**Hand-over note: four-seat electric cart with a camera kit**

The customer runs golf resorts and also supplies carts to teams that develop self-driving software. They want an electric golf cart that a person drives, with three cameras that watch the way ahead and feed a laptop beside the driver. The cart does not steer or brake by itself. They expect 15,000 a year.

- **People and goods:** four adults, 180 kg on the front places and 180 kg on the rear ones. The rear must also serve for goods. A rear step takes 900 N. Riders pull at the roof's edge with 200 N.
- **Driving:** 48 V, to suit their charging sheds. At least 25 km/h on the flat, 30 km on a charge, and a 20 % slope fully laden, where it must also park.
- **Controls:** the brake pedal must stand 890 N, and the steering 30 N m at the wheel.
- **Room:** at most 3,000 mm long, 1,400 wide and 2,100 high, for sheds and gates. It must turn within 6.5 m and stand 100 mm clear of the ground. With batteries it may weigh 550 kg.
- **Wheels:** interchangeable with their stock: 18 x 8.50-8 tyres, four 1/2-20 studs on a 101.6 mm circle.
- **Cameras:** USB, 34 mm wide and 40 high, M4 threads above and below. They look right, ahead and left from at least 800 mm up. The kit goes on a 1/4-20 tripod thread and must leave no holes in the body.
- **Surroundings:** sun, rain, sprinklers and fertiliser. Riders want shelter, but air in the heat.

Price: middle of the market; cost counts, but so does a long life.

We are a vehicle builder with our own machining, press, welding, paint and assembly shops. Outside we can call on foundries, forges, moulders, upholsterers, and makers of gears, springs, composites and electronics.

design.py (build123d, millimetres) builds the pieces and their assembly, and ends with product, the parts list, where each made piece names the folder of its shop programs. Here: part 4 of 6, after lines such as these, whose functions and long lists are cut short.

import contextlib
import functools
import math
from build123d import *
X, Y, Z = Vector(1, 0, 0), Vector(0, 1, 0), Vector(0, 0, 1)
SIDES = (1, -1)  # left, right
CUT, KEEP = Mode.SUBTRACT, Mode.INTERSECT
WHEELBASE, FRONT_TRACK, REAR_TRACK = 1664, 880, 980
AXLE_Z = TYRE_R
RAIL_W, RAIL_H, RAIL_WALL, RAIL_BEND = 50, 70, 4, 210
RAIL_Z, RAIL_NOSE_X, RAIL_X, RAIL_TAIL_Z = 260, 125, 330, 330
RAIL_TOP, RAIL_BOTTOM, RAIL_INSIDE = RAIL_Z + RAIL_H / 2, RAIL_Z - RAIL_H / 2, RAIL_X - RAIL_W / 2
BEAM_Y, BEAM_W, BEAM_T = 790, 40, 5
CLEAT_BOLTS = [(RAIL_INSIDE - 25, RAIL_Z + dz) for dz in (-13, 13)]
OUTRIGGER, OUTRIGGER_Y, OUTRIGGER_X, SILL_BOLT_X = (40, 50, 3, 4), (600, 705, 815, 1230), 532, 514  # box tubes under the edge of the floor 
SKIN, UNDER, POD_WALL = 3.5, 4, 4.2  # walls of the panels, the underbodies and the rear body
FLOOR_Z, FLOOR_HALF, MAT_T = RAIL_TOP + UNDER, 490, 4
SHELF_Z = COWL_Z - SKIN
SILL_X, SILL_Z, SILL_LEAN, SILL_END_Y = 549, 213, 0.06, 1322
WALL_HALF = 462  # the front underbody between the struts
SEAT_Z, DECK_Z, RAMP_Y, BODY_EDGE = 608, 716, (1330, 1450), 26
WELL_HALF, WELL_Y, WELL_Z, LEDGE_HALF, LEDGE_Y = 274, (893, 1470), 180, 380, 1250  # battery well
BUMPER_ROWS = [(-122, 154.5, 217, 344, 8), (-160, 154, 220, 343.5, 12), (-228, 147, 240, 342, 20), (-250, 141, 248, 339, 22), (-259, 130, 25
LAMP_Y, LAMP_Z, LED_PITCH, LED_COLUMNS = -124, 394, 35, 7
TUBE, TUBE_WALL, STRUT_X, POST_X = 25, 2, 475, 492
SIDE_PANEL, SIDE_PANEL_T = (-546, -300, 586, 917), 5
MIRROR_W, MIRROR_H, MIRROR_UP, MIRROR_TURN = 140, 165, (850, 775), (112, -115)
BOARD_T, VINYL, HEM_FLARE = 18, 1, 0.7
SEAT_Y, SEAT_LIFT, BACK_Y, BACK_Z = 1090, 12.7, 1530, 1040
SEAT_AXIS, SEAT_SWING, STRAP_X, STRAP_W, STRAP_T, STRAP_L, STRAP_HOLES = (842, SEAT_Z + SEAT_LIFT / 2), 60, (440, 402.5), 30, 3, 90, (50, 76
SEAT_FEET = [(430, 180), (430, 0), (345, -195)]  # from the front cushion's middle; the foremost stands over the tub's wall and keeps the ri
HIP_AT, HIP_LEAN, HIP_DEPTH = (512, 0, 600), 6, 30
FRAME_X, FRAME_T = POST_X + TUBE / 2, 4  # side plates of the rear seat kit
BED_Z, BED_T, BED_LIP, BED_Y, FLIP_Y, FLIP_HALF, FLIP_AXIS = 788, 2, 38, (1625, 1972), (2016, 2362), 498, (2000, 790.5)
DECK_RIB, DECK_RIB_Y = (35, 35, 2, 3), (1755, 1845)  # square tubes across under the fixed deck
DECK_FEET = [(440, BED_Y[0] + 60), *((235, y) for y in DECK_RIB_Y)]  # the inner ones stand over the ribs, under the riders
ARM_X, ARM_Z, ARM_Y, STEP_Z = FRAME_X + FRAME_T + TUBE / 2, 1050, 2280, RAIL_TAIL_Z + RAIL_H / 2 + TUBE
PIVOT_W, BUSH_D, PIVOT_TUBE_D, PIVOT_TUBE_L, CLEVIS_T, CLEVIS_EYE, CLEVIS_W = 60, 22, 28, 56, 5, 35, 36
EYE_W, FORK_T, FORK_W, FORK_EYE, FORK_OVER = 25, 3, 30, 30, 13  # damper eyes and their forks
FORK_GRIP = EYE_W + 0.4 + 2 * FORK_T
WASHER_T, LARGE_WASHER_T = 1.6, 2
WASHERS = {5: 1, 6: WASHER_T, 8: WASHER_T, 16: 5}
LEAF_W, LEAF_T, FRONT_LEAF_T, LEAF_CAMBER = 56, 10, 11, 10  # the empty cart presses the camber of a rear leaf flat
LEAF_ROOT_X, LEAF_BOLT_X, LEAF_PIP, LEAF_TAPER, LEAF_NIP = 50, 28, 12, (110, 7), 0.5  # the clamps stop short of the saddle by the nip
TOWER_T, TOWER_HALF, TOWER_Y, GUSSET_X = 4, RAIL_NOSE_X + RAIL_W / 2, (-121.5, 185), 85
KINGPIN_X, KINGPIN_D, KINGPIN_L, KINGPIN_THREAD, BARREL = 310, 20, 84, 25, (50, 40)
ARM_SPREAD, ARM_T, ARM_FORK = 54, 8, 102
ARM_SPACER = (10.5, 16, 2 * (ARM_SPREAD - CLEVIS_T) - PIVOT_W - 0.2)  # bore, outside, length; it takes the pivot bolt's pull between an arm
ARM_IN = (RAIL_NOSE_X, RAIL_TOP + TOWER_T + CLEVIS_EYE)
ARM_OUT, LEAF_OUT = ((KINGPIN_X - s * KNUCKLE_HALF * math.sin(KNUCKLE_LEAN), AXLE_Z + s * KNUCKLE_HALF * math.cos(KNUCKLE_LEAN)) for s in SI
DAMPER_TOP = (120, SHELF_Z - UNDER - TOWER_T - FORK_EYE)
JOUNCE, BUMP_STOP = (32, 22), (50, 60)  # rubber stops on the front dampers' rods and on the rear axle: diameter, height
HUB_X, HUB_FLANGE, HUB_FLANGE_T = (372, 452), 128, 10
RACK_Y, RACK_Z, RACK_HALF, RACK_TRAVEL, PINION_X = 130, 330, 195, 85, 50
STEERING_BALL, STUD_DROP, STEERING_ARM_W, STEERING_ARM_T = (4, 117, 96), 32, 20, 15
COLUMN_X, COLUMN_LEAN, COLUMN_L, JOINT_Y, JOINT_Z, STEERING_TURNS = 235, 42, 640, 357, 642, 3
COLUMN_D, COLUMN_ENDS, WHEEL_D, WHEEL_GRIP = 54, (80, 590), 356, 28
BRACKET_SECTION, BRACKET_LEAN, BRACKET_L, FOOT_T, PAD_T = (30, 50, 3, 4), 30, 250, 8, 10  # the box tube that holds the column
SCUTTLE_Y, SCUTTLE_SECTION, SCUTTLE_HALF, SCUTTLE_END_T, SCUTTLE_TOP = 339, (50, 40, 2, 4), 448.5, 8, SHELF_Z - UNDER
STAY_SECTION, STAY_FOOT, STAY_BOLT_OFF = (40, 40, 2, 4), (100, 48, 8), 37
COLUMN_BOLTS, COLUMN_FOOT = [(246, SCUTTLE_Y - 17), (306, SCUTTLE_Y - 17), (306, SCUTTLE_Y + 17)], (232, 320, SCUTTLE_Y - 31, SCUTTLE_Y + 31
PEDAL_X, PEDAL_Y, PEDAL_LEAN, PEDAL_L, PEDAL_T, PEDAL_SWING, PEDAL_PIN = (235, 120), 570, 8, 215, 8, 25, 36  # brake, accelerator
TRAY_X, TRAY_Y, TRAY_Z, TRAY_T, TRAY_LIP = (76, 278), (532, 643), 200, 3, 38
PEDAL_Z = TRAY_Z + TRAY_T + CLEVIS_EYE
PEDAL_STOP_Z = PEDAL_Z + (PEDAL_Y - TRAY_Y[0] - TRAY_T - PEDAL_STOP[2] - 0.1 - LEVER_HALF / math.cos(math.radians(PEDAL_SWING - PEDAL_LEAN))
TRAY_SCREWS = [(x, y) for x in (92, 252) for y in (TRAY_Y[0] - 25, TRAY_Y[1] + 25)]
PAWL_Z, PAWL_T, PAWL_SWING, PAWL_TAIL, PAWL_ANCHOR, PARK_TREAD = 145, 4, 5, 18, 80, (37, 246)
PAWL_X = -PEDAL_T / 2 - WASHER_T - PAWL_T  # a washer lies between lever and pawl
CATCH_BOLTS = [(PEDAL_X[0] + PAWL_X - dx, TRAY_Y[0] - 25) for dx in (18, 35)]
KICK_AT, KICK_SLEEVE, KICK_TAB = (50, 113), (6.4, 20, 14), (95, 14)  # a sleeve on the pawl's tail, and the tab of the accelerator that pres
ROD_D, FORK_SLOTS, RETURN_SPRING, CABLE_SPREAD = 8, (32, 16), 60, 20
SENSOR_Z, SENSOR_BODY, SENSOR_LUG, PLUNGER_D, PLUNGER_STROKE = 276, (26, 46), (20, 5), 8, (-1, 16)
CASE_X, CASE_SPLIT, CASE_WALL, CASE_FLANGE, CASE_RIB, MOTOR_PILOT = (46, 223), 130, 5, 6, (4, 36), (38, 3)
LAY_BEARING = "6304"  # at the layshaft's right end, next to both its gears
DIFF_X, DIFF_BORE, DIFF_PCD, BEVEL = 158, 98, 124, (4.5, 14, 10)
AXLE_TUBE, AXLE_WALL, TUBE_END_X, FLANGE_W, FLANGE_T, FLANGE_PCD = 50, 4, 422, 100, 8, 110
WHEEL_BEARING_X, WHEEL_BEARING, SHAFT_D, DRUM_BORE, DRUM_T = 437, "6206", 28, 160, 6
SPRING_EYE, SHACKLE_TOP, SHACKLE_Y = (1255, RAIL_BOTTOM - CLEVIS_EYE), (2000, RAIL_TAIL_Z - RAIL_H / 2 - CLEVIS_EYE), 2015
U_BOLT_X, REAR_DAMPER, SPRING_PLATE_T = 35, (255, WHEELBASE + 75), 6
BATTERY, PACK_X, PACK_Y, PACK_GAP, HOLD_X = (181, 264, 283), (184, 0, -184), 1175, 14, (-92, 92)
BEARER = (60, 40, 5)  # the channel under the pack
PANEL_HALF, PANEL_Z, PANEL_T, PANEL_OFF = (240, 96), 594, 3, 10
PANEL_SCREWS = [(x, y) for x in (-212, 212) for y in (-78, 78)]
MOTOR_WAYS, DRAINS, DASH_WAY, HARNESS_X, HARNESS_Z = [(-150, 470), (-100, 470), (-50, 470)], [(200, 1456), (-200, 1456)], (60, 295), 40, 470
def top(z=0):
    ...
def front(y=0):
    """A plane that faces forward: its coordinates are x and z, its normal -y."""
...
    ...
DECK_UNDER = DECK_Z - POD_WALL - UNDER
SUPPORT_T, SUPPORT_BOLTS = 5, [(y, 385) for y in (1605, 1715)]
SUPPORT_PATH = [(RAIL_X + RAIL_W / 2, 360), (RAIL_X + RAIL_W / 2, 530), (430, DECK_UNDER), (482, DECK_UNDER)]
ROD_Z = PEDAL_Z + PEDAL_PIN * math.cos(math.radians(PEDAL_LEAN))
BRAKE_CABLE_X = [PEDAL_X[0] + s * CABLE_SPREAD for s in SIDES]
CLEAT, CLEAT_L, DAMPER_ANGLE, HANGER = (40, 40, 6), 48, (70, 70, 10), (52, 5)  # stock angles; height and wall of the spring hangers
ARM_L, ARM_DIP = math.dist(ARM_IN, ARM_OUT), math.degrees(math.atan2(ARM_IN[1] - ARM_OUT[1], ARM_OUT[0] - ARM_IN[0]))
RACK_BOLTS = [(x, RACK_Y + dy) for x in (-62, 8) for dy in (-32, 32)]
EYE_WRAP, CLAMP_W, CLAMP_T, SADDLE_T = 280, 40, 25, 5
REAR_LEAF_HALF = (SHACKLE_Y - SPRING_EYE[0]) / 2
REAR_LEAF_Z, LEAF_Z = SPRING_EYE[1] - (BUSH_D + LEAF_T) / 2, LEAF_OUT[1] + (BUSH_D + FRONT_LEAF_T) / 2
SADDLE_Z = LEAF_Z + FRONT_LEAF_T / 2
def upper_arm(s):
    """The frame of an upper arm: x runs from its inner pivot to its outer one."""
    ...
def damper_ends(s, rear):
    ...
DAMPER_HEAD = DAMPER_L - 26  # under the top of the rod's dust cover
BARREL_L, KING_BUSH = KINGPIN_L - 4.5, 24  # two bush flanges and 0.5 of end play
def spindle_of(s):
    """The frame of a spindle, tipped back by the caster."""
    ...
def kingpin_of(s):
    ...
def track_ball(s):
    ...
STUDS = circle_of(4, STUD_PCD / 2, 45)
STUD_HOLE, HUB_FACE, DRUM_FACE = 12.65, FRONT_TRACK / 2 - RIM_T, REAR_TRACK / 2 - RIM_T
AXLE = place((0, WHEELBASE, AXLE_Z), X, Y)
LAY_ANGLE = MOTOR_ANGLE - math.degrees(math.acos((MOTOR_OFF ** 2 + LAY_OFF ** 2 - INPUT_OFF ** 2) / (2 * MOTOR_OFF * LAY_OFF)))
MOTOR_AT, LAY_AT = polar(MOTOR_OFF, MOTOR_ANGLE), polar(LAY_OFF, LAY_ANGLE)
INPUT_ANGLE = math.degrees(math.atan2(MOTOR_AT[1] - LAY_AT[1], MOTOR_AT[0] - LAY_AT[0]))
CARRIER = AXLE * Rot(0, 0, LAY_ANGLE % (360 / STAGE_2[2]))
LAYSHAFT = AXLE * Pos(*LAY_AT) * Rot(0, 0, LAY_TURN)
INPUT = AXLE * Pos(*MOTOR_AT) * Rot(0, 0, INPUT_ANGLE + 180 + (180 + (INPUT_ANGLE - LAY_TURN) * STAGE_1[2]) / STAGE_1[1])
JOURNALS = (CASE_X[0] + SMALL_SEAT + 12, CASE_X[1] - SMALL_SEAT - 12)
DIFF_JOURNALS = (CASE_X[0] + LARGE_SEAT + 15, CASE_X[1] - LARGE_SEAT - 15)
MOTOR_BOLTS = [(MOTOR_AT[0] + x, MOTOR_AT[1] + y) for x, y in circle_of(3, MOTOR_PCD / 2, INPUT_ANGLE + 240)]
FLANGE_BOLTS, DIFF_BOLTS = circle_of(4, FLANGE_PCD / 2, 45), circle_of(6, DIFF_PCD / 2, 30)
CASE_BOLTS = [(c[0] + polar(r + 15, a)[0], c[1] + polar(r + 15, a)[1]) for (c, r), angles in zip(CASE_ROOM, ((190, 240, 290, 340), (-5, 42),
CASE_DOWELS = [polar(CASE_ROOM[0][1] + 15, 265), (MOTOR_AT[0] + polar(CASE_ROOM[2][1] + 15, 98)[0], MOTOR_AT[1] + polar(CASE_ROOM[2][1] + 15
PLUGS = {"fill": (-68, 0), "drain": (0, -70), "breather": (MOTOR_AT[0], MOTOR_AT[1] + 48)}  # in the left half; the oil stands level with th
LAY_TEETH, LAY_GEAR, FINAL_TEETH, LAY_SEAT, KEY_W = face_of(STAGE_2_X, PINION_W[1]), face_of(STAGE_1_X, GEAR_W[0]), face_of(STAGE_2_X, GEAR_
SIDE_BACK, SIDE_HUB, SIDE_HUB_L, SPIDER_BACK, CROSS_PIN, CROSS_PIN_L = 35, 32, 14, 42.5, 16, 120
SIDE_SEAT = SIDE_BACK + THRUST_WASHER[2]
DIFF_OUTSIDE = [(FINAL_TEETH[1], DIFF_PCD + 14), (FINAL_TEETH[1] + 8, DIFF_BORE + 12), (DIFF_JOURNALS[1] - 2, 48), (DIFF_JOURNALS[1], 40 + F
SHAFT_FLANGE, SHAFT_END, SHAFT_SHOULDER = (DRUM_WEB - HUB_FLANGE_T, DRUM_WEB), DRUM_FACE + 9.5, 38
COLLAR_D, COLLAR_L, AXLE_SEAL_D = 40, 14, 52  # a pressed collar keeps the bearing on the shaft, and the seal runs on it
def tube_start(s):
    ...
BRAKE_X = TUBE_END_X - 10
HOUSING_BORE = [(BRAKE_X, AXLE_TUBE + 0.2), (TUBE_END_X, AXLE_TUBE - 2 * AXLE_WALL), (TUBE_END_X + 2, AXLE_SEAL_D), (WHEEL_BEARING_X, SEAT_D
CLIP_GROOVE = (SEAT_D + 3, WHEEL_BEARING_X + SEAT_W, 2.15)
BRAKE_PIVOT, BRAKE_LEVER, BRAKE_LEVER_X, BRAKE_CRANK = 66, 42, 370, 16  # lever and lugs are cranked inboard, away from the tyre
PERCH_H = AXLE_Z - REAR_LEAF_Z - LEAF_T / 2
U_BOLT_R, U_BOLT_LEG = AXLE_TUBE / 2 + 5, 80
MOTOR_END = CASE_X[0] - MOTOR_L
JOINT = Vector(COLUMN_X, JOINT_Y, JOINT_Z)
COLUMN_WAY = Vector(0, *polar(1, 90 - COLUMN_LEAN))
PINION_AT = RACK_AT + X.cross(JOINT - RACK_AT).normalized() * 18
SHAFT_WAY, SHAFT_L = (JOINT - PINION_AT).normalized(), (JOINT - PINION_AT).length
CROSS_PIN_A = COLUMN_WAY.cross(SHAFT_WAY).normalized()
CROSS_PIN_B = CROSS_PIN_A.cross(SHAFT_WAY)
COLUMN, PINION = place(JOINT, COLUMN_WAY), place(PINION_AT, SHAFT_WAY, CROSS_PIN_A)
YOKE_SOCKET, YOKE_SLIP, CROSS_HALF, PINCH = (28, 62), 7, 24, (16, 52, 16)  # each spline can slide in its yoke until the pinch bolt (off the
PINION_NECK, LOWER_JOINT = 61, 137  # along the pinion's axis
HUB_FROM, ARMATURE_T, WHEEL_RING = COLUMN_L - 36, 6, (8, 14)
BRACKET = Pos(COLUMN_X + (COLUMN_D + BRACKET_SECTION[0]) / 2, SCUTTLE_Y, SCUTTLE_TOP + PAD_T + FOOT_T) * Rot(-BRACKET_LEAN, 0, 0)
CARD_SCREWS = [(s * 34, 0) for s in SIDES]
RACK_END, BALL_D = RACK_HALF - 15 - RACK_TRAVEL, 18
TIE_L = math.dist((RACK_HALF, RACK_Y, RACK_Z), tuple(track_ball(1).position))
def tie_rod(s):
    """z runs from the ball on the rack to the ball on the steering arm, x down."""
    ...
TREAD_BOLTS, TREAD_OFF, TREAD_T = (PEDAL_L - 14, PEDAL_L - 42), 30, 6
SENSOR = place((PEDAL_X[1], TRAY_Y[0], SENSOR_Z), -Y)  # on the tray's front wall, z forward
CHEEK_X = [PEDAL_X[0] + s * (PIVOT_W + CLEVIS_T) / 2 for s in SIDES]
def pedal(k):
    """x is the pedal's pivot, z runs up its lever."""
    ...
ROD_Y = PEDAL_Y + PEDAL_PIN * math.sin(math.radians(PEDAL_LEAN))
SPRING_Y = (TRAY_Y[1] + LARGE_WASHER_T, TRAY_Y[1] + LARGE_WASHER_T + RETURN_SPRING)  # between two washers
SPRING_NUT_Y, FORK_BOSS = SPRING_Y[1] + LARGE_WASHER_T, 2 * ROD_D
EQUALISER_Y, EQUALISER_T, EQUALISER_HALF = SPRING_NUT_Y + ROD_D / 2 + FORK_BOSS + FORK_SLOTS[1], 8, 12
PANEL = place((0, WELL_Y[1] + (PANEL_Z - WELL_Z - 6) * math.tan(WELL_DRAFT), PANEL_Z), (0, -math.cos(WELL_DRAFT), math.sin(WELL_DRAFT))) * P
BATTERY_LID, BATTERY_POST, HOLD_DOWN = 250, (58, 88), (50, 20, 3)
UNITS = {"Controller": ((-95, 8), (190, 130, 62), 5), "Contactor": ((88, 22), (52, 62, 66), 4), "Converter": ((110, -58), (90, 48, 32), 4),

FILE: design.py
def unit_screws(name):
    (x, y), (w, h, _), _ = UNITS[name]
    return [(x + s * (w / 2 + 8), y) for s in SIDES] if w > h else [(x, y + s * (h / 2 + 8)) for s in SIDES]


def unit_terminal(name, k):
    (x, y), (w, h, d), count = UNITS[name]
    return Vector(x + w * ((k + 0.5) / max(count, 1) - 0.5), y - h / 2 + 14, PANEL_T + d)


def make_unit(name):
    """A bought unit on the electrical plate, with its lugs and terminal studs."""
    (x, y), (w, h, d), count = UNITS[name]
    lugs = (16, 0) if w > h else (0, 16)
    with BuildPart() as unit:
        extrude(profile(oblong(x - w / 2 - lugs[0], x + w / 2 + lugs[0], y - h / 2 - lugs[1], y + h / 2 + lugs[1], 5), top(PANEL_T)), 5)
        add(pillow(oblong(x - w / 2, x + w / 2, y - h / 2, y + h / 2, 6), top(PANEL_T + 5), [(0, 0), (d - 8, 0.5), (d - 5, 3)]))
        add([rod(8 if w > 100 else 6, unit_terminal(name, k), Z, 14) for k in range(count)] or [rod(6, (x, y, PANEL_T + d - 2), (0, 0.3, 1), 24)])
        if name == "Controller":
            add([block(x - 80, x + 80, y + v, y + v + 4, d, PANEL_T + d + 5) for v in range(-16, 50, 12)] + [block(x + 30, x + 80, y - 38, y - 22, d, PANEL_T + d + 12)])
        holes(5.5, [(u, v, PANEL_T) for u, v in unit_screws(name)], Z, 5)
    return unit.part


def make_electrical_plate():
    w, h = PANEL_HALF
    with BuildPart() as plate:
        extrude(strip([(-w, 30), (-w, 0), (w, 0), (w, 30)], PANEL_T, 4, front(h)), 2 * h)
        holes(6.6, [(x, y, 0) for x, y in PANEL_SCREWS], Z, PANEL_T)
        holes(5.5, [(x, y, 0) for name in UNITS for x, y in unit_screws(name)], Z, PANEL_T)
    return plate.part


def make_panel_fitting(hole, wall, bezel, grip=None, pins=()):
    """A switch or socket whose four barbs snap behind a wall; grip is its key or rocker, pins are (diameter, x, y)."""
    r = hole / 2 - 0.1
    with BuildPart() as fitting:
        lathe([(r - 1.2, 0), (r - 1.2, -wall - 7), (r - 0.4, -wall - 7), (r + 0.6, -wall - 1), (r + 0.6, -wall - 0.2), (r, -wall - 0.2), (r, 0)])
        add([block(-a, a, -b, b, -20, 0) for a, b in ((hole, 2), (2, hole))], mode=CUT)
        lathe([(0, -24), (r - 2.2, -24), (r - 2.2, 0), (bezel / 2, 0), (bezel / 2 - 2, 5), (0, 5)])
        if grip:
            extrude(profile(oblong(-grip[0] / 2, grip[0] / 2, -10, 10, 1), top(5)), grip[1])
        for d, x, y in pins:
            holes(d, [(x, y, 5)], -Z, 16)
    return fitting.part


CHARGE_PINS, LAMP_PINS = [(5, x, y) for x, y in circle_of(3, 6.5)], [(3, -2.6, 0), (2, 2.6, 0)]  # the lamp's unlike pins key its plug


def make_lamp_plug():
    with BuildPart() as plug:
        lathe([(0, 0), (9, 0), (9, 20, 2), (5, 30), (0, 30)])
        add([rod(d + 0.02, (x, y, 0), -Z, 12) for d, x, y in LAMP_PINS])
    return plug.part


# ---------------------------------------------------------------- where each copy stands, in the order of assembly

HOME = Location()
HANDS = [(1, "left"), (-1, "right")]
PLACES, BODIES, JOINS, STEPS, STOPS = {}, {"frame": []}, [], [[]], []


def xyz(v):
    return [round(c, 6) for c in Vector(v)]


def axis_of(at):
    return Plane(at).z_dir


def enter(name, at, body):
    PLACES.setdefault(name, []).append(at)
    BODIES.setdefault(body, []).append(f"{name}-{len(PLACES[name])}")
    return BODIES[body][-1]


def come(copies, way, travel):
    """A step of the order. way is a direction, or several moves from the place outward."""
    STEPS[-1].append({"put": copies, "path": [xyz(move) for move in way]} if isinstance(way, list) else {"put": copies, "from": xyz(way.normalized()), "travel": travel})


def join(kind, copy, *others):
    JOINS.extend([copy, other, kind] for other in others)


def stop(name, at, first, second):
    STOPS.append({"joint": name, "at": at, "between": [first, second]})


def put(name, places, body="frame", way=None, travel=100, then=(), **joins):
    """Adds one copy or a list of them. Each comes along its own z axis unless way says otherwise; then: further moves on the way out."""
    copies, steps = [], {}
    for at in places if isinstance(places, list) else [places]:
        copies.append(enter(name, at, body))
        steps.setdefault(0 if way is not None else tuple(xyz(axis_of(at))), []).append(copies[-1])
        for kind, others in joins.items():
            join(kind, copies[-1], *(others if isinstance(others, list) else [others]))
    for own, together in steps.items():
        come(together, [Vector(own) * travel, *then] if then else Vector(own) if own else way, travel)
    return copies if isinstance(places, list) else copies[0]


def put_unit(parts, way, travel=100):
    """Adds the parts (name, place, body) of one bought unit."""
    copies = [enter(*part) for part in parts]
    come(copies, way, travel)
    return copies


def put_bearing(size, at, inner, outer, way, travel=100):
    return put_unit([(f"Bearing {size} inner ring", at, inner), (f"Bearing {size} outer ring", at, outer)], way, travel)


@contextlib.contextmanager
def aside(name, way, travel=300):
    """What is put inside this block is built on the bench first."""
    STEPS.append([])
    yield
    steps = STEPS.pop()
    STEPS[-1].append({"group": name, "steps": steps})
    come([f"@{name}"], way, travel)


def bolt(d, length, heads, body="frame", grip=None, kind="Bolt", then=(), nut_then=()):
    """Bolts at the places of their heads, with lock nuts behind grip."""
    copies = put(f"{kind} M{d}x{length}", heads, body, travel=length + 2, then=then)
    if grip:
        put(f"Lock nut M{d}", [at * place((0, 0, -grip), -Z) for at in heads], body, travel=length - grip + 0.5, then=nut_then)
    return copies


def washered_bolt(d, length, seats, grip=None, nut_then=()):
    """Bolts whose heads bear on plastic or on a tube, through a washer."""
    put(f"Washer M{d}", seats, travel=20)
    bolt(d, length, [at * Pos(0, 0, WASHER_T) for at in seats], grip=grip and grip + WASHER_T, nut_then=nut_then)


def washered_nut(d, length, heads, grip, kind="Bolt", then=()):
    """Bolts whose nuts bear on plastic or on a tube, through a washer."""
    bolt(d, length, heads, kind=kind)
    for name, behind in ((f"Washer M{d}", grip), (f"Lock nut M{d}", grip + WASHERS[d])):
        put(name, [at * place((0, 0, -behind), -Z) for at in heads], travel=length - behind + 0.5, then=then)


def sleeve(centres, way=X):
    """Sleeves in square tubes, each standing on the wall away from way."""
    put("Tube sleeve", [place(Vector(at) - way * (TUBE / 2 - TUBE_WALL), way) for at in centres], travel=TUBE + 1)


def screw(length, heads, body="frame", then=()):
    return put(f"Tapping screw 4.8x{length}", heads, body, travel=length + 5, then=then)


def pivot(centre, way, body, length=85, grip=PIVOT_W + 2 * CLEVIS_T):
    bolt(10, length, [place(Vector(centre) + way * grip / 2, way)], body, grip)


def bushed(at, body, plate):
    tube = put("Pivot tube", at, body, weld=plate)
    return put("Pivot bush", at, body, press=tube)


def turned(s):
    return Rot(0, 0, 90 - 90 * s)


def build_frame():
    """Each rail is MIG welded to its brackets in temper T4, aged to T6 with them and drilled; its nuts, sleeves and bush go in after the oven."""
    for s, hand in HANDS:
        with aside(f"{hand} rail", s * X):
            rail = put(f"{hand.title()} rail", HOME)
            put("Cleat", place((s * RAIL_INSIDE, BEAM_Y + BEAM_T / 2, RAIL_Z), -s * Z, -s * X), way=-s * X, weld=rail)
            put("Spring hanger", place((s * RAIL_X, SPRING_EYE[0], RAIL_BOTTOM), -Z), weld=rail)
            eye = put("Shackle hanger", place((s * RAIL_X, SHACKLE_TOP[0], SHACKLE_TOP[1] + CLEVIS_EYE), -Z), weld=rail)
            outriggers = {y: put("Outrigger", Pos(s * (RAIL_X + RAIL_W / 2), y, RAIL_TOP - OUTRIGGER[1] / 2) * turned(s), way=s * X, weld=rail) for y in OUTRIGGER_Y}
            put("Damper bracket", place((s * RAIL_INSIDE, REAR_DAMPER[1], damper_ends(s, True)[1].Z + FORK_EYE + DAMPER_ANGLE[2]), -s * Y, -s * X), way=-s * X, weld=rail)
            for d, at in rail_nuts(s):
                put(f"Rivet nut M{d}", at, travel=20, crimp=rail)
            for y in SILL_BOLT_Y:
                put("Rivet nut M6", place((s * SILL_BOLT_X, y, RAIL_TOP - OUTRIGGER[1]), -Z), travel=20, crimp=outriggers[y])
            put("Rail sleeve", [Pos(s * RAIL_NOSE_X, y, RAIL_BOTTOM + RAIL_WALL) for y in ARM_BOLTS_Y])
            put("Pivot bush", place((s * RAIL_X, *SHACKLE_TOP), s * X), press=eye)
    put("Cross member", Pos(0, BEAM_Y, RAIL_Z), way=[-Y * 60, Z * 100])
    put("Harness grommet", place((HARNESS_X, BEAM_Y + BEAM_T / 2, RAIL_Z), -Y), travel=20, snap="Cross member-1")
    put("Sheath end", [place((x, BEAM_Y + BEAM_T / 2, ROD_Z), -Y) for x in BRAKE_CABLE_X], way=Y, travel=40)
    put("Jam nut M12", [place((x, BEAM_Y + v * BEAM_T / 2, ROD_Z), v * Y, Z) for v in SIDES for x in BRAKE_CABLE_X], travel=35)
    bolt(8, 25, [place((s * x, BEAM_Y - BEAM_T / 2, z), -Y) for s in SIDES for x, z in CLEAT_BOLTS], grip=BEAM_T + CLEAT[2], then=[-Y * 25, Z * 100])
    with aside("scuttle", Z):
        beam = put("Scuttle beam", Pos(0, SCUTTLE_Y, SCUTTLE_TOP - SCUTTLE_SECTION[1] / 2))
        put("Column pad", Pos(0, 0, SCUTTLE_TOP), weld=beam)
        for s in SIDES:
            put("Scuttle end", place((s * (SCUTTLE_HALF + SCUTTLE_END_T / 2) - SCUTTLE_END_T / 2, 0, 0), X), way=s * X, weld=beam)
            put("Stay foot", stay_foot(s), way=-Z, weld=put("Column stay", stay_foot(s) * Pos(0, 0, STAY_FOOT[2]), way=-Z, weld=beam))
    for s in SIDES:
        bolt(8, 25, [at * Pos(0, 0, STAY_FOOT[2]) for at in stay_bolts(s)], then=[(s * X - Y) * 100, Z * 300])
        put("Deck support", Pos(0, FRAME_BOLT_Y[1], 0) * turned(s), way=s * X)
        bolt(8, 20, [place((s * (SUPPORT_PATH[0][0] + SUPPORT_T), y, z), s * X) for y, z in SUPPORT_BOLTS])
    put("Bearer spacer", [place((s * RAIL_X, PACK_Y, RAIL_BOTTOM), -Z) for s in SIDES])
    put("Battery bearer", place((0, PACK_Y, WELL_Z - UNDER), -Z))
    bolt(8, 70, [place((s * RAIL_X, PACK_Y, WELL_Z - UNDER - BEARER[2]), -Z) for s in SIDES])


def put_damper(s, name, rear):
    foot, head = damper_ends(s, rear)
    at = place(foot, head - foot, X if rear else Y)
    parts = [(f"{'Rear' if rear else 'Front'} damper {part}", at, f"{name} damper {part}") for part in ("body", "rod")]
    put_unit(parts if rear else [*parts, ("Jounce bumper", at * Pos(0, 0, DAMPER_HEAD - JOUNCE[1]), f"{name} damper rod")], Y if rear else head - foot, 400)


def damper_bolt(at, way, body):
    pivot(at, way, body, 45, FORK_GRIP)


LAMP_PLUG = LAMP * place((0, 0, 0.5 - LAMP_BACK_T), -Z)


def build_lamp():
    """A short lead joins the board to the socket before the lamp is glued shut; the harness plugs in from behind the tower."""
    with aside("lamp bar", -Y):
        reflector = put("Lamp reflector", LAMP)
        put("Lamp board", LAMP * Pos(0, 0, LAMP_BOARD_Z), way=Y)
        put("Tapping screw 2.9x9.5", [LAMP * place((x, y, LAMP_BOARD_Z), -Z) for x, y in LAMP_BOARD_SCREWS])
        back = put("Lamp back", LAMP, way=Y, glue=reflector)
        socket = put("Lamp socket", LAMP_PLUG, snap=back)
        put("Lamp lens", LAMP, travel=120, glue=back)
    screw(16, [place((x, TOWER_Y[0] + TOWER_T, LAMP_Z + y), Y) for x, y in LAMP_SCREWS])
    put("Lamp plug", LAMP_PLUG * Pos(0, 0, 5), press=socket)


def build_front_suspension():
    with aside("tower", Z):
        tower = put("Tower", HOME)
        put("Tower gusset", [place((s * GUSSET_X - TOWER_T / 2, 0, 0), X) for s in SIDES], way=Y, travel=320, weld=tower)
        put("Damper fork", [place((s * DAMPER_TOP[0], 0, DAMPER_TOP[1] + FORK_EYE), -Z, Y) for s in SIDES], weld=tower)
    build_lamp()
    feet = [place((s * RAIL_NOSE_X, y, RAIL_TOP + TOWER_T), Z, Y) for s in SIDES for y in ARM_BOLTS_Y]
    put("Clevis", feet)
    with aside("front spring", -Z):
        put("Spring saddle", HOME)
        spring = put("Front leaf", Pos(0, 0, LEAF_Z), way=-Z)
        for s, hand in HANDS:
            put("Pivot bush", place((s * LEAF_OUT[0], 0, LEAF_OUT[1]), Y), f"{hand} leaf end", press=spring)
            put("Leaf clamp", Pos(s * LEAF_BOLT_X, 0, SADDLE_Z - LEAF_NIP), way=-Z)
            bolt(10, 30, [Pos(s * LEAF_BOLT_X, y, SADDLE_Z + SADDLE_T) for y in ARM_BOLTS_Y])
    bolt(10, 100, [at * Pos(0, 0, CLEVIS_T) for at in feet], grip=CLEVIS_T + TOWER_T + RAIL_H + SADDLE_T, then=[Z * 50, Y * 300])
    for s, hand in HANDS:
        arm, knuckle, spindle, pin = f"{hand} upper arm", f"{hand} knuckle", f"{hand} spindle", kingpin_of(s)
        with aside(arm, s * X):
            plate = put("Arm plate", upper_arm(s), arm)
            for x, y in ((0, ARM_SPREAD), (0, -ARM_SPREAD), (ARM_L, 0)):
                bushed(upper_arm(s) * place((x, y, 0), Y * (y or 1)), arm, plate)
            put("Damper fork", upper_arm(s) * place((ARM_FORK, 0, ARM_T / 2), Z, Y), arm, weld=plate)
            put_damper(s, f"{hand} front", False)
            damper_bolt(damper_ends(s, False)[0], Y, arm)
        damper_bolt(damper_ends(s, False)[1], Y, "frame")
        put("Arm spacer", place((s * ARM_IN[0], -ARM_SPACER[2] / 2, ARM_IN[1]), Y), way=[Z * 50, Y * 300])
        pivot((s * ARM_IN[0], 0, ARM_IN[1]), Y, "frame", 190, 2 * (ARM_SPREAD + CLEVIS_T) + PIVOT_W)
        with aside(knuckle, s * X):
            barrel = put("Spindle barrel", spindle_of(s) * turned(s), spindle)
            put("Stub axle", place((0, 0, AXLE_Z), s * X), spindle, weld=barrel)
            put("Steering arm", spindle_of(s) * Pos(s * STEERING_BALL[0], 0, 0), spindle, Y, weld=barrel)
            put("Kingpin bush", [pin * place((0, 0, v * BARREL_L / 2), v * Z) for v in SIDES], spindle, press=barrel)
            put("Kingpin", pin, knuckle)
            ends, way = [pin * place((0, 0, v * KINGPIN_L / 2), v * Z) for v in SIDES], axis_of(pin)
            put("Knuckle clevis", [place(at.position, v * Vector(way.X, 0, way.Z), v * Y) for at, v in zip(ends, SIDES)], knuckle)
            bolt(10, 25, [at * Pos(0, 0, CLEVIS_T) for at in ends], knuckle)
        for x, z in (ARM_OUT, LEAF_OUT):
            pivot((s * x, 0, z), -Y, knuckle)


def build_rack():
    with aside("steering gear", [axis_of(track_ball(1)) * 40, Z * 260]):
        parts = [("Rack housing", HOME, "frame"), ("Rack bar", Pos(0, RACK_Y, RACK_Z), "rack"), ("Rack pinion", PINION, "pinion")]
        for s, hand in HANDS:
            parts += [("Rack bellows", place((s * (RACK_END - 18), RACK_Y, RACK_Z), s * X), "frame"), ("Tie rod", tie_rod(s), f"{hand} tie rod")]
        put_unit(parts, Z)
        for s, hand in HANDS:
            put("Jam nut M12", tie_rod(s) * Pos(0, 0, TIE_L - 54), f"{hand} tie rod")
            put_unit([("Tie rod end", tie_rod(s), f"{hand} tie rod"), ("Ball stud", track_ball(s), f"{hand} spindle")], axis_of(tie_rod(s)))
    bolt(8, 25, [Pos(x, y, RAIL_TOP + TOWER_T + 8) for x, y in RACK_BOLTS], grip=TOWER_T + 8)
    for s, hand in HANDS:
        put("Lock nut M10", track_ball(s) * place((0, 0, -STUD_DROP - STEERING_ARM_T), -Z), f"{hand} spindle", travel=20)


def front_end(s):
    return place((0, 0, AXLE_Z), s * X)


def build_hub(name, at, face, body):
    hub = put(name, at, body)
    put("Wheel stud", [at * place((x, y, face - HUB_FLANGE_T), -Z) for x, y in STUDS], body, press=hub)
    return hub


def axle_nut(at, body):
    put("Axle washer", at, body)
    put("Lock nut M16", at * Pos(0, 0, WASHERS[16]), body)


def build_front_hubs():
    for s, hand in HANDS:
        at, wheel, spindle = front_end(s), f"{hand} front wheel", f"{hand} spindle"
        with aside(f"{hand} hub", s * X):
            hub = build_hub("Front hub", at, HUB_FACE, wheel)
            join("press", hub, put_bearing("6005", at * Pos(0, 0, HUB_X[0]), spindle, wheel, -s * X)[1])
            put("Hub spacer", at * Pos(0, 0, HUB_X[0] + 12), spindle)
            join("press", hub, put_bearing("6005", at * Pos(0, 0, HUB_X[1] - 12), spindle, wheel, s * X)[1])
        axle_nut(at * Pos(0, 0, HUB_X[1]), spindle)


def axle_end(s):
    """z runs outward along the axle, y up."""
    return place((0, WHEELBASE, AXLE_Z), s * X, s * Y)


def shaft_end(s):
    return CARRIER * Rot(90 - 90 * s, 0, 0)

def put_shaft_bearings(sizes, at, journals, body, shafts):
    for size, z, way, shaft in zip(sizes, (journals[0] - BEARINGS[sizes[0]][2], journals[1]), (-X, X), shafts):
        join("press", shaft, put_bearing(size, at * Pos(0, 0, z), body, "axle", way)[0])


def build_gears():
    with aside("gear train", X):
        with aside("differential", X):
            case = put("Differential case", CARRIER, "carrier")
            put("Thrust washer", CARRIER * place((0, 0, DIFF_X + SIDE_SEAT), -Z), "carrier")
            put("Side gear", CARRIER * Pos(0, 0, DIFF_X), "left rear wheel", -X)
            for s, hand in HANDS:
                put("Thrust pad", CARRIER * place((s * DIFF_BORE / 2, 0, DIFF_X), -s * X, Z), "carrier", -X)
                put("Spider gear", CARRIER * place((0, 0, DIFF_X), s * X, Y), f"{hand} spider", -X)
            pin = put("Cross pin", CARRIER * place((-CROSS_PIN_L / 2, 0, DIFF_X), X), "carrier", travel=CROSS_PIN_L + 10)
            put("Push nut 16", [CARRIER * place((s * DIFF_OUTSIDE[1][1] / 2, 0, DIFF_X), s * X) for s in SIDES], "carrier", press=pin)
            put("Side gear", CARRIER * place((0, 0, DIFF_X), -Z), "right rear wheel")
            put("Thrust washer", CARRIER * Pos(0, 0, DIFF_X - SIDE_SEAT), "carrier", -X)
            gear = put("Final gear", CARRIER, "carrier", -X)
            bolt(6, 25, [CARRIER * Pos(x, y, FINAL_TEETH[1] + 8) for x, y in DIFF_BOLTS], "carrier", kind="Cap screw")
            put_shaft_bearings(("6008", "6008"), CARRIER, DIFF_JOURNALS, "carrier", (gear, case))
        with aside("layshaft", Vector(0, *polar(1, LAY_ANGLE))):
            shaft = put("Layshaft", LAYSHAFT, "layshaft")
            put("Key", LAYSHAFT, "layshaft", Plane(LAYSHAFT).x_dir)
            put("Lay gear", LAYSHAFT, "layshaft", -X, press=shaft)
            put_shaft_bearings((LAY_BEARING, "6004"), LAYSHAFT, JOURNALS, "layshaft", (shaft, shaft))
        with aside("input shaft", Vector(0, *polar(1, INPUT_ANGLE))):
            shaft = put("Input shaft", INPUT, "motor")
            put_shaft_bearings(("6004", "6004"), INPUT, JOURNALS, "motor", (shaft, shaft))


def build_axle_end(s, hand):
    at, wheel, flange_z = axle_end(s), f"{hand} rear wheel", tube_start(s) + CASE_WALL - 1
    with aside(f"{hand} axle tube", s * X, 500):
        tube = put(f"{hand.title()} axle tube", at, "axle")
        put("Perch", Pos(s * RAIL_X, WHEELBASE, AXLE_Z - PERCH_H), "axle", -Z, weld=tube)
        put("Buffer seat", place((s * RAIL_X, WHEELBASE, AXLE_Z + PERCH_H), -Z), "axle", Z, weld=tube)
        put("Axle flange", at * Pos(0, 0, flange_z), "axle", -s * X, weld=tube)
        put("Axle flange", at * Pos(0, 0, BRAKE_X - FLANGE_T), "axle", weld=tube)
        housing = put("Bearing housing", at, "axle", weld=tube)
    bolt(8, 20, [at * Pos(x, y, flange_z + FLANGE_T) for x, y in FLANGE_BOLTS], "axle")
    put("Axle seal", at * place((0, 0, HOUSING_BORE[2][0] + 7), -Z), "axle", s * X, press=housing)  # its lip faces the oil
    build_rear_spring(s, hand)
    put_unit([("Brake plate", at, "axle"), ("Brake lever", at * Pos(0, -BRAKE_PIVOT, 0), f"{hand} brake lever")], s * X, 150)
    bolt(8, 25, [at * Pos(x, y, BRAKE_X + 3) for x, y in FLANGE_BOLTS], "axle", FLANGE_T + 3)
    with aside(f"{hand} half shaft", s * X, 700):
        shaft = build_hub(f"{hand.title()} half shaft", shaft_end(s), SHAFT_FLANGE[1], wheel)
        join("press", shaft, put_bearing(WHEEL_BEARING, at * Pos(0, 0, WHEEL_BEARING_X), wheel, "axle", -s * X, 350)[0])
        put("Bearing collar", at * Pos(0, 0, WHEEL_BEARING_X - COLLAR_L), wheel, -s * X, 350, press=shaft)
        put("Circlip", at * Pos(0, 0, CLIP_GROOVE[1]), "axle", snap=housing)
    put("Brake drum", shaft_end(s), wheel, s * X)


def damper_fork_of(s):
    return place(damper_ends(s, True)[1] + Z * FORK_EYE, -Z)


def build_rear_spring(s, hand):
    ends = [Vector(s * RAIL_X, y, SPRING_EYE[1]) for y in (SPRING_EYE[0], SHACKLE_Y)]
    with aside(f"{hand} rear spring", -Z):
        spring = put("Rear leaf", place((s * RAIL_X, SPRING_EYE[0] + REAR_LEAF_HALF, REAR_LEAF_Z), Z, Y), "axle")
        for at, body in zip(ends, ("axle", f"{hand} leaf tail")):
            put("Pivot bush", place(at, X), body, press=spring)
        bolt(8, 20, [Pos(s * RAIL_X, WHEELBASE, REAR_LEAF_Z + LEAF_T / 2)], "axle", LEAF_T)
    put("U-bolt", [Pos(s * RAIL_X + v * U_BOLT_X, WHEELBASE, AXLE_Z) for v in SIDES], "axle", travel=120)
    put("Rubber buffer", Pos(s * RAIL_X, WHEELBASE, AXLE_Z + PERCH_H), "axle", travel=20)
    under = REAR_LEAF_Z - LEAF_T / 2
    with aside(f"{hand} spring plate", -Z):
        plate = put("Spring plate", place((s * RAIL_X, WHEELBASE, under - SPRING_PLATE_T / 2), s * Z, s * X), "axle")
        put("Damper fork", Pos(s * REAR_DAMPER[0], REAR_DAMPER[1], under), "axle", weld=plate)
        put_damper(s, f"{hand} rear", True)
        damper_bolt(damper_ends(s, True)[0], s * X, "axle")
    put("Lock nut M10", [place((s * RAIL_X + a * U_BOLT_X, WHEELBASE + b * U_BOLT_R, under - SPRING_PLATE_T), -Z) for a in SIDES for b in SIDES], "axle", travel=30)


MOTOR = AXLE * Pos(*MOTOR_AT)


def build_rear_axle():
    split = AXLE * Pos(0, 0, CASE_SPLIT)
    put("Damper fork", [damper_fork_of(s) for s in SIDES])
    bolt(8, 25, [damper_fork_of(s) * Pos(0, 0, FORK_T) for s in SIDES], grip=FORK_T + DAMPER_ANGLE[2])
    with aside("rear axle", -Z, 500):
        case = put("Right gear case", split * Rot(0, 180, 0), "axle")
        put("Dowel", [split * Pos(x, y, -CASE_FLANGE) for x, y in CASE_DOWELS], "axle", press=case)
        build_gears()
        put("Left gear case", split, "axle")
        bolt(6, 20, [split * Pos(x, y, CASE_FLANGE) for x, y in CASE_BOLTS], "axle", 2 * CASE_FLANGE)  # the split, the tubes' flanges and the threads that reach the oil take liquid gasket, which isn't drawn
        put("Input seal", MOTOR * Pos(0, 0, CASE_X[0] + MOTOR_PILOT[1] + 0.5), "axle", -X, press=case)
        for kind, at in PLUGS.items():
            put("Plug seal", AXLE * Pos(*at, CASE_X[1]), "axle")
            put("Breather" if kind == "breather" else "Oil plug", AXLE * Pos(*at, CASE_X[1] + 1.5), "axle")
        put_unit([("Motor frame", MOTOR, "axle"), ("Motor armature", INPUT, "motor"), ("Speed sensor", MOTOR * Pos(0, 0, MOTOR_END), "axle")], -X)
        put("Through bolt", [AXLE * place((x, y, MOTOR_END), -Z) for x, y in MOTOR_BOLTS], "axle", travel=290)
        for s, hand in HANDS:
            build_axle_end(s, hand)
    for s, hand in HANDS:
        pivot((s * RAIL_X, *SPRING_EYE), -s * X, "frame")
        upper, lower = Vector(s * RAIL_X, *SHACKLE_TOP), Vector(s * RAIL_X, SHACKLE_Y, SPRING_EYE[1])
        put("Shackle", [place(upper + v * X * PIVOT_W / 2, v * X, lower - upper) for v in SIDES], f"{hand} shackle")
        for at in (upper, lower):
            pivot(at, s * X, f"{hand} shackle")
        eye, cheek = damper_ends(s, True)[1], s * X * FORK_GRIP / 2
        put("Lock nut M10", place(eye + cheek, s * X), way=Y)
        bolt(10, 45, [place(eye - cheek, -s * X, Y - Z)], then=[Y * 100])


PEDALS = ["brake", "accelerator"]


def fork_pin(fork, body, then=()):
    pin = put("Fork pin", fork * place((-ROD_D, 0, 0), -X), body, travel=21)
    put("Push nut 8", fork * place((ROD_D + 0.3, 0, 0), X), body, travel=6, then=then, press=pin)


def build_pedals():
    with aside("pedal group", -axis_of(pedal(0))):
        tray_ = put("Pedal tray", HOME)
        cheeks = put("Pedal cheek", [place((x, 0, 0), X) for x in CHEEK_X], way=Y, travel=130, weld=tray_)
        put("Pedal stop", place((PEDAL_X[0], TRAY_Y[0] + TRAY_T, PEDAL_STOP_Z), Y), way=[Y * 5, Z * 100], weld=[tray_, *cheeks])
        put("Clevis", Pos(PEDAL_X[1], PEDAL_Y, TRAY_Z + TRAY_T), weld=tray_)
        for k, kind in enumerate(PEDALS):
            body, link, x = f"{kind} pedal", f"{kind} rod", PEDAL_X[k]
            with aside(body, Z):
                bushed(pedal(k) * place(z=X), body, put("Pedal lever", pedal(k), body))
            pivot(pedal(k).position, SIDES[k] * X, "frame")
            fork = place((x, ROD_Y, ROD_Z), Y)
            put("Fork head", fork, link, [Y * 14, axis_of(pedal(k)) * 260])
            fork_pin(fork, link, [Z * 60])
            put("Jam nut M8", fork * Pos(0, 0, FORK_SLOTS[0] + FORK_BOSS), link, Z)
            put("Pedal rod", fork * Pos(0, 0, FORK_SLOTS[0]), link, travel=200)
            stack = [("Large washer M8", TRAY_Y[1], "frame"), ("Inner spring", SPRING_Y[0], link), ("Return spring", SPRING_Y[0], link), ("Large washer M8", SPRING_Y[1], link)]
            for name, y, carrier in [*stack, ("Jam nut M8" if kind == "brake" else "Lock nut M8", SPRING_NUT_Y, link)]:
                put(name, place((x, y, ROD_Z), Y), carrier)
        fork = place((PEDAL_X[0], EQUALISER_Y, ROD_Z), -Y, -Z)
        put("Equaliser fork", fork, "brake rod", Y)
        put("Equaliser", Pos(fork.position), "equaliser", Y)
        fork_pin(fork, "brake rod")
        put_unit([("Throttle sensor", SENSOR, "frame"), ("Throttle plunger", SENSOR, "throttle plunger")], -Y)
        bolt(5, 16, [SENSOR * Pos(s * SENSOR_LUG[0], 0, SENSOR_LUG[1]) for s in SIDES], grip=TRAY_T + SENSOR_LUG[1], kind="Button screw", nut_then=[Z * 60])
    bolt(6, 16, [Pos(x, y, FLOOR_Z) for x, y in TRAY_SCREWS], grip=UNDER + TRAY_T, kind="Countersunk screw")
    put("Floor mat", Pos(0, 0, FLOOR_Z), travel=250, rests="Front underbody-1")
    build_tread(0, [X * 30])
    build_parking_brake()
    build_tread(1, [X * 1, axis_of(pedal(1)) * 200], [-Y * 60, Z * 200])


def build_tread(k, way, then=()):
    kind = PEDALS[k]
    body, at = f"{kind} pedal", pedal(k) * Pos(PEDAL_T / 2, 0, sum(TREAD_BOLTS) / 2)
    plate = put(f"{kind.title()} tread", at, body, way)
    for z in TREAD_BOLTS:
        rests_pawl = kind == "brake" and z == TREAD_BOLTS[0]
        copy, = bolt(6, 25 if rests_pawl else 16, [pedal(k) * place((PEDAL_T / 2 + TREAD_T, 0, z), X)], body, then=then)
        if rests_pawl:
            stop("park pawl", 0, "Park pawl-1", copy)
    put(f"{kind.title()} pad", at * Pos(0, TREAD_OFF, 0), body, Y, glue=plate)


PAWL = pedal(0) * Pos(PAWL_X, 0, 0)
PAWL_PIVOT, PAWL_SPRING_AT = PAWL * place((0, 0, PAWL_Z), -X), PAWL * Pos(PAWL_T / 2, 0, PAWL_ANCHOR) * Rot(-PAWL_TAIL, 0, 0) * Pos(0, 0, 3.25)


def build_parking_brake():
    put("Park catch", Pos(PEDAL_X[0] + PAWL_X, PEDAL_Y, PEDAL_Z))
    bolt(6, 20, [Pos(x, y, FLOOR_Z + PAWL_T) for x, y in CATCH_BOLTS], grip=PAWL_T + UNDER + TRAY_T)
    put("Washer M6", PAWL_PIVOT * Pos(0, 0, -PAWL_T - WASHER_T), "brake pedal", travel=20)
    with aside("park pawl", -X, 20):
        put("Park pad", PAWL * Pos(0, *PARK_TREAD), "park pawl", Y, glue=put("Park pawl", PAWL, "park pawl"))
        put("Kick-off sleeve", PAWL * place((0, *KICK_AT), -X), "park pawl")
        bolt(6, 30, [PAWL * place((-KICK_SLEEVE[2], *KICK_AT), -X)], "park pawl", KICK_SLEEVE[2] + PAWL_T)
    bolt(6, 25, [PAWL_PIVOT * Pos(0, 0, 0.2)], "brake pedal", PEDAL_T / 2 - PAWL_X + 0.2)
    put("Pawl spring", PAWL_SPRING_AT, "brake pedal", -X, 20)
    bolt(6, 25, [pedal(0) * place((PEDAL_T / 2, 0, PAWL_ANCHOR), X)], "brake pedal", PEDAL_T + 7)


UPPER_YOKE = place(JOINT, COLUMN_WAY, CROSS_PIN_A)


def put_joint(at, way, pins, bodies):
    """A universal joint between the lower shaft's line and way; returns its two yokes, each with its place and body."""
    yokes = [("Joint yoke", place(at, -SHAFT_WAY, pins[0]), bodies[0]), ("Joint yoke", place(at, way, pins[1]), bodies[2])]
    copies = put_unit([*yokes, ("Joint cross", place(at, CROSS_PIN_A.cross(CROSS_PIN_B), CROSS_PIN_A), bodies[1])], [SHAFT_WAY * 60, X * 200, -Y * 100, X * 350])
    return [(copy, *yoke[1:]) for copy, yoke in zip(copies, yokes)]


def build_column():
    yokes = put_joint(PINION_AT + SHAFT_WAY * LOWER_JOINT, SHAFT_WAY, (CROSS_PIN_A, CROSS_PIN_B), ["pinion"] * 3)
    lower = put("Lower shaft", place(PINION_AT, SHAFT_WAY, CROSS_PIN_B), "pinion")
    yokes += put_joint(JOINT, COLUMN_WAY, (CROSS_PIN_B, CROSS_PIN_A), ["pinion", "joint cross", "column"])
    with aside("column", [COLUMN_WAY * 50, X * 200, Z * 300]):
        tube = put("Column tube", COLUMN)
        bracket = put("Column bracket", BRACKET, way=X, weld=tube)
        put("Column foot", Pos(0, 0, SCUTTLE_TOP + PAD_T), way=-Z, weld=bracket)
        put("Bracket plug", BRACKET * Pos(0, 0, BRACKET_L), travel=20, press=bracket)
        shaft = put("Column shaft", UPPER_YOKE, "column", travel=700)
        for z, way in ((COLUMN_ENDS[0], -COLUMN_WAY), (COLUMN_ENDS[1] - 14, COLUMN_WAY)):
            inner, outer = put_bearing("6204", COLUMN * Pos(0, 0, z), "column", "frame", way)
            join("press", outer, tube)
            join("press", inner, shaft)
    bolt(8, 16, [Pos(x, y, SCUTTLE_TOP + PAD_T + FOOT_T) for x, y in COLUMN_BOLTS])
    for (yoke, at, body), gripped in zip(yokes, ("Rack pinion-1", lower, lower, shaft)):
        bolt(6, 25, [at * place((PINCH[2] / 2, *PINCH[:2]), X)], body, PINCH[2])
        join("clamp", yoke, gripped)
    put("Dash", HOME, travel=700)
    screw(25, [place((x, y, SHELF_Z - UNDER), -Z) for x, y in DASH_SCREWS])
    put("Key switch", KEY, snap="Dash-1")
    put("Light switch", LIGHT_SWITCH, snap="Dash-1")
    put("Side panel", SIDE_PANEL_AT)
    washered_nut(5, 16, [SIDE_PANEL_AT * Pos(u, v, SIDE_PANEL_T) for u, v in SIDE_PANEL_SCREWS], SIDE_PANEL_T + SKIN + 0.05, "Button screw")


def build_steering_wheel():
    wheel_at = COLUMN * Pos(0, 0, COLUMN_L)
    with aside("steering wheel", COLUMN_WAY):
        armature = put("Wheel armature", wheel_at, "column")
        put("Wheel hub", UPPER_YOKE, "column", -COLUMN_WAY, weld=armature)
        put("Wheel grip", wheel_at, "column", overmould=[armature, put("Wheel ring", wheel_at, "column", weld=armature)])
    put("Lock nut M10", wheel_at * Pos(0, 0, ARMATURE_T / 2), "column")  # tightened to 15 N m
    put("Card holder", wheel_at, "column")
    screw(19, [wheel_at * place((x, y, -ARMATURE_T / 2), -Z) for x, y in CARD_SCREWS], "column")


BATTERIES = [Pos(x, PACK_Y + v * (BATTERY[1] + PACK_GAP) / 2, WELL_Z) * turned(-v) for v in (-1, 1) for x in PACK_X[::-v]]


def build_electrics():
    put("Battery", BATTERIES, travel=600, rests="Battery tub-1")
    put("Hold-down", Pos(0, PACK_Y, WELL_Z + BATTERY_LID), travel=400)
    for name, rise in (("Washer M8", 0), ("Through bolt", WASHER_T)):
        put(name, [Pos(x, PACK_Y, WELL_Z + BATTERY_LID + HOLD_DOWN[2] + rise) for x in HOLD_X], travel=400)
    put("Lock nut M8", [place((x, PACK_Y, WELL_Z - UNDER - BEARER[2]), -Z) for x in HOLD_X], travel=60)
    put("Plate spacer", [PANEL * Pos(x, y, -PANEL_OFF) for x, y in PANEL_SCREWS], travel=20)
    with aside("electrical plate", [axis_of(PANEL) * 20, Z * 300]):
        put("Electrical plate", PANEL)
        for name in UNITS:
            put(name, PANEL)
        bolt(5, 16, [PANEL * Pos(x, y, PANEL_T + 5) for name in UNITS for x, y in unit_screws(name)], grip=PANEL_T + 5, kind="Button screw")
    bolt(6, 25, [PANEL * Pos(x, y, PANEL_T) for x, y in PANEL_SCREWS], grip=PANEL_T + PANEL_OFF + UNDER, nut_then=[-Z * 100])


def wall_x(z):
    """The outside of the front underbody's side wall, which has draft."""
    return WALL_HALF + 2.6 - 0.009 * (z - 200)


def build_front_body():
    put("Fascia", HOME, way=[Z * 2, -Y * 600])
    with aside("cowl", [Z * 2, -Y * 600]):
        put("Badge", Location(BADGE), glue=put("Cowl", HOME))
    screw(25, [place((x, y, SHELF_Z - UNDER), -Z) for x, y in COWL_SCREWS])
    put("Bumper", HOME, way=-Y)
    washered_bolt(6, 20, [place((s * BUMPER_ROWS[0][1], y, z), s * X) for s in SIDES for y, z in BUMPER_BOLTS])
    for s, hand in HANDS:
        put("Strut spacer", [place(along_strut(d, s * (SCUTTLE_HALF + SCUTTLE_END_T)), s * X) for d in STRUT_BOLTS], travel=20)
        with aside(f"{hand} strut", s * X, 100):
            put("Front strut", Pos(s * STRUT_X, 0, 0))
            sleeve([STRUT_TOP_BOLT + s * X * STRUT_X, *(along_strut(d, s * STRUT_X) for d in STRUT_BOLTS)])
        washered_bolt(8, 45, [place(along_strut(d, s * (STRUT_X + TUBE / 2)), s * X) for d in STRUT_BOLTS])
        put(f"{hand.title()} sill", HOME, way=s * X)
        washered_nut(5, 16, [place((s * (WALL_HALF + 0.5 + SKIN), *PILLAR_SCREW), s * X)], WALL_HALF + 0.5 + SKIN - wall_x(PILLAR_SCREW[1] + 5) + UNDER, "Button screw")
        screw(19, [place((s * (FLOOR_HALF - UNDER - 0.04), y, z), -s * X) for y, z in SILL_SCREWS])
        put("Sill spacer", [Pos(s * SILL_BOLT_X, y, RAIL_TOP - OUTRIGGER[1] - SILL_SPACER[2]) for y in SILL_BOLT_Y], way=-s * X, travel=50)
        washered_bolt(6, 50, [place((s * SILL_BOLT_X, y, SILL_Z - 0.7), -Z) for y in SILL_BOLT_Y])


def build_cushion(kind, at, body="frame"):
    board = put(f"{kind.title()} board", at, body)
    if kind == "front":
        put("Tee nut", [at * Pos(x, y, BOARD_T) for x, y in TEE_NUTS], body, travel=20, press=board)
    foam = put(f"{kind.title()} foam", at, body, glue=board)
    put(f"{kind.title()} cover", at, body, travel=150, glue=foam)  # and stapled under the board
    return board


def build_rear_body():
    body = put("Rear body", HOME, travel=500)
    for name, (x, z, _) in zip(("Direction switch", "Charge socket"), POD_FITTINGS.values()):
        put(name, on_pod(x, z), snap=body)
    put("Seat hook", [place((s * STRAP_X[0], SEAT_AXIS[0], SEAT_Z + STRAP_T / 2), Z, -Y) for s in SIDES])
    washered_nut(5, 20, [Pos(x, y, SEAT_Z + STRAP_T) for x, y in STRAP_SCREWS], STRAP_T + POD_WALL + UNDER, "Button screw")


def build_front_seat():
    seat, under = "front seat", Pos(0, SEAT_Y, SEAT_Z + SEAT_LIFT)
    with aside(seat, Z, 200):
        board = build_cushion("front", under, seat)
        put("Seat foot", [under * Pos(s * x, y, 0) for s in SIDES for x, y in SEAT_FEET], seat, -Z, glue=board)
        put("Seat strap", [place((s * STRAP_X[1], SEAT_AXIS[0], SEAT_Z + SEAT_LIFT - STRAP_T / 2), -Z, -Y) for s in SIDES], seat)
        screw(19, [under * place((x, y, -STRAP_T), -Z) for x, y in BOARD_PILOTS["front"]], seat)
        bolt(6, 70, [place((s * (STRAP_X[1] - STRAP_W / 2), *SEAT_AXIS), -s * X) for s in SIDES], seat, STRAP_W)
        for (s, hand), bracket in zip(HANDS, ("Hip bracket", "Right hip bracket")):
            hip = HIP if s > 0 else place((-HIP_AT[0], *HIP_AT[1:]), (-axis_of(HIP).X, 0, axis_of(HIP).Z), -Y)
            with aside(f"{hand} hip restraint", s * X, 200):
                put(f"{hand.title()} hip restraint", hip, seat)
                put(bracket, HOME, seat, -axis_of(hip))
                screw(25, [hip * place((s * u, v, -HIP_BRACKET_T), -Z) for u, v, _ in HIP_BOSSES], seat)
            bolt(8, 25, [place((s * x, y, HIP_BRACKET_Z), -Z) for x, y in HIP_BOLTS], seat, kind="Button screw")

def build_rear_seat():
    for s, hand in HANDS:
        put("Deck sleeve", [Pos(s * FRAME_BOLT_X, y, DECK_UNDER) for y in FRAME_BOLT_Y], travel=20)
        put(f"{hand.title()} seat frame", HOME)
        bolt(8, 30, [Pos(s * FRAME_BOLT_X, y, DECK_Z + FRAME_T) for y in FRAME_BOLT_Y], grip=FRAME_T + POD_WALL + UNDER + SUPPORT_T, nut_then=[-Z * 280, s * X * 200])
        with aside(f"{hand} post", -s * X, 100):
            put("Rear post", Pos(s * POST_X, POST_Y, 0) * turned(s))
            sleeve([(s * POST_X, POST_Y, z) for z in (*POST_BOLT_Z, POST_TOP_BOLT.Z)], s * X)
        washered_nut(8, 40, [place((s * (FRAME_X + FRAME_T), POST_Y, z), s * X) for z in POST_BOLT_Z], FRAME_T + TUBE)
    with aside("fixed deck", Y, 500):
        deck = put("Fixed deck", Pos(0, 0, BED_Z))
        put("Deck rib", [Pos(0, y, BED_Z - BED_T - DECK_RIB[1] / 2) for y in DECK_RIB_Y], way=-Z, weld=deck)
    bolt(6, 16, [place((s * (FRAME_X + FRAME_T), y, z), s * X) for s in SIDES for y, z in BED_BOLTS], grip=FRAME_T + BED_T, nut_then=[-Z * 25, Y * 600])
    put("Deck foot", [place((s * x, y, BED_Z), -Z) for s in SIDES for x, y in DECK_FEET], way=Z, glue="Fixed deck-1")
    put("Step bearer", [Pos(s * RAIL_X, 0, STEP_Z - TUBE / 2) for s in SIDES])
    sleeve([(s * RAIL_X, y, STEP_Z - TUBE / 2) for s in SIDES for y in STEP_BOLT_Y], Z)
    put("Step", Pos(0, 0, STEP_Z))
    bolt(8, 45, [Pos(s * RAIL_X, y, STEP_Z + STEP_T) for s in SIDES for y in STEP_BOLT_Y])
    for s, hand in HANDS:
        with aside(f"{hand} arm rail", s * X):
            rail = put("Arm rail", Pos(s * ARM_X, 0, 0))
            put("Deck stop", place((s * (ARM_X - TUBE / 2), ARM_Y, BED_Z - BED_LIP), -s * Y, -s * X), way=-s * X, weld=rail)
            put("Tube plug", [place(Vector(end) + s * X * ARM_X, way) for end, way in ((ARM_PATH[0], -Y), (ARM_PATH[-1], -Z))], press=rail)
            sleeve([(s * ARM_X, y, z) for y, z in (*ARM_BOLTS, STEP_SIDE_BOLT)])
        washered_bolt(8, 45, [place((s * (ARM_X + TUBE / 2), y, z), s * X) for y, z in ARM_BOLTS], TUBE + FRAME_T)
        washered_bolt(8, 45, [place((s * (ARM_X + TUBE / 2), *STEP_SIDE_BOLT), s * X)], TUBE + STEP_T)
    for v in (-1, 1):
        at = place((0, BACK_Y - v * BACK_GAP / 2, BACK_Z), -v * Y, v * X)
        with aside("front backrest" if v > 0 else "rear backrest", Z):
            build_cushion("back", at)
            put("Back bracket", [place(at.position + Vector(s * FRAME_X, 0, v * BACK_BRACKET_Z), s * v * Z, s * X) for s in SIDES], way=v * Y)
            screw(19, [at * place((x, y, -FRAME_T), -Z) for x, y in BOARD_PILOTS["back"] if y * v > 0])
    bolt(6, 16, [place((s * (FRAME_X + FRAME_T), y, z), s * X) for s in SIDES for y, z in BACK_BOLTS], grip=2 * FRAME_T, nut_then=[Z * 300])
    middle = Pos(0, sum(FLIP_Y) / 2, BED_Z)
    with aside("flip seat", Z, 400):
        build_cushion("rear", middle * place((0, 0, -BED_T), -Z), "flip seat")
        deck = put("Flip deck", middle, "flip seat")
        screw(19, [middle * Pos(x, y, 0) for x, y in FLIP_SCREWS], "flip seat")
        for s in SIDES:
            put("Hinge strap", place((s * (FLIP_HALF + FRAME_T / 2) - FRAME_T / 2, *FLIP_AXIS), X), "flip seat", s * X, weld=deck)
    put("Hinge washer", [place((s * FRAME_X, *FLIP_AXIS), -s * X) for s in SIDES], way=Z)
    bolt(8, 20, [place((s * (FRAME_X + FRAME_T), *FLIP_AXIS), s * X) for s in SIDES], grip=FRAME_X + FRAME_T - FLIP_HALF + 0.1)


def mirror_post(k):
    return SCREEN * Pos(SIDES[k] * STRUT_X, MIRROR_UP[k], -TUBE / 2 - MIRROR_OUT)
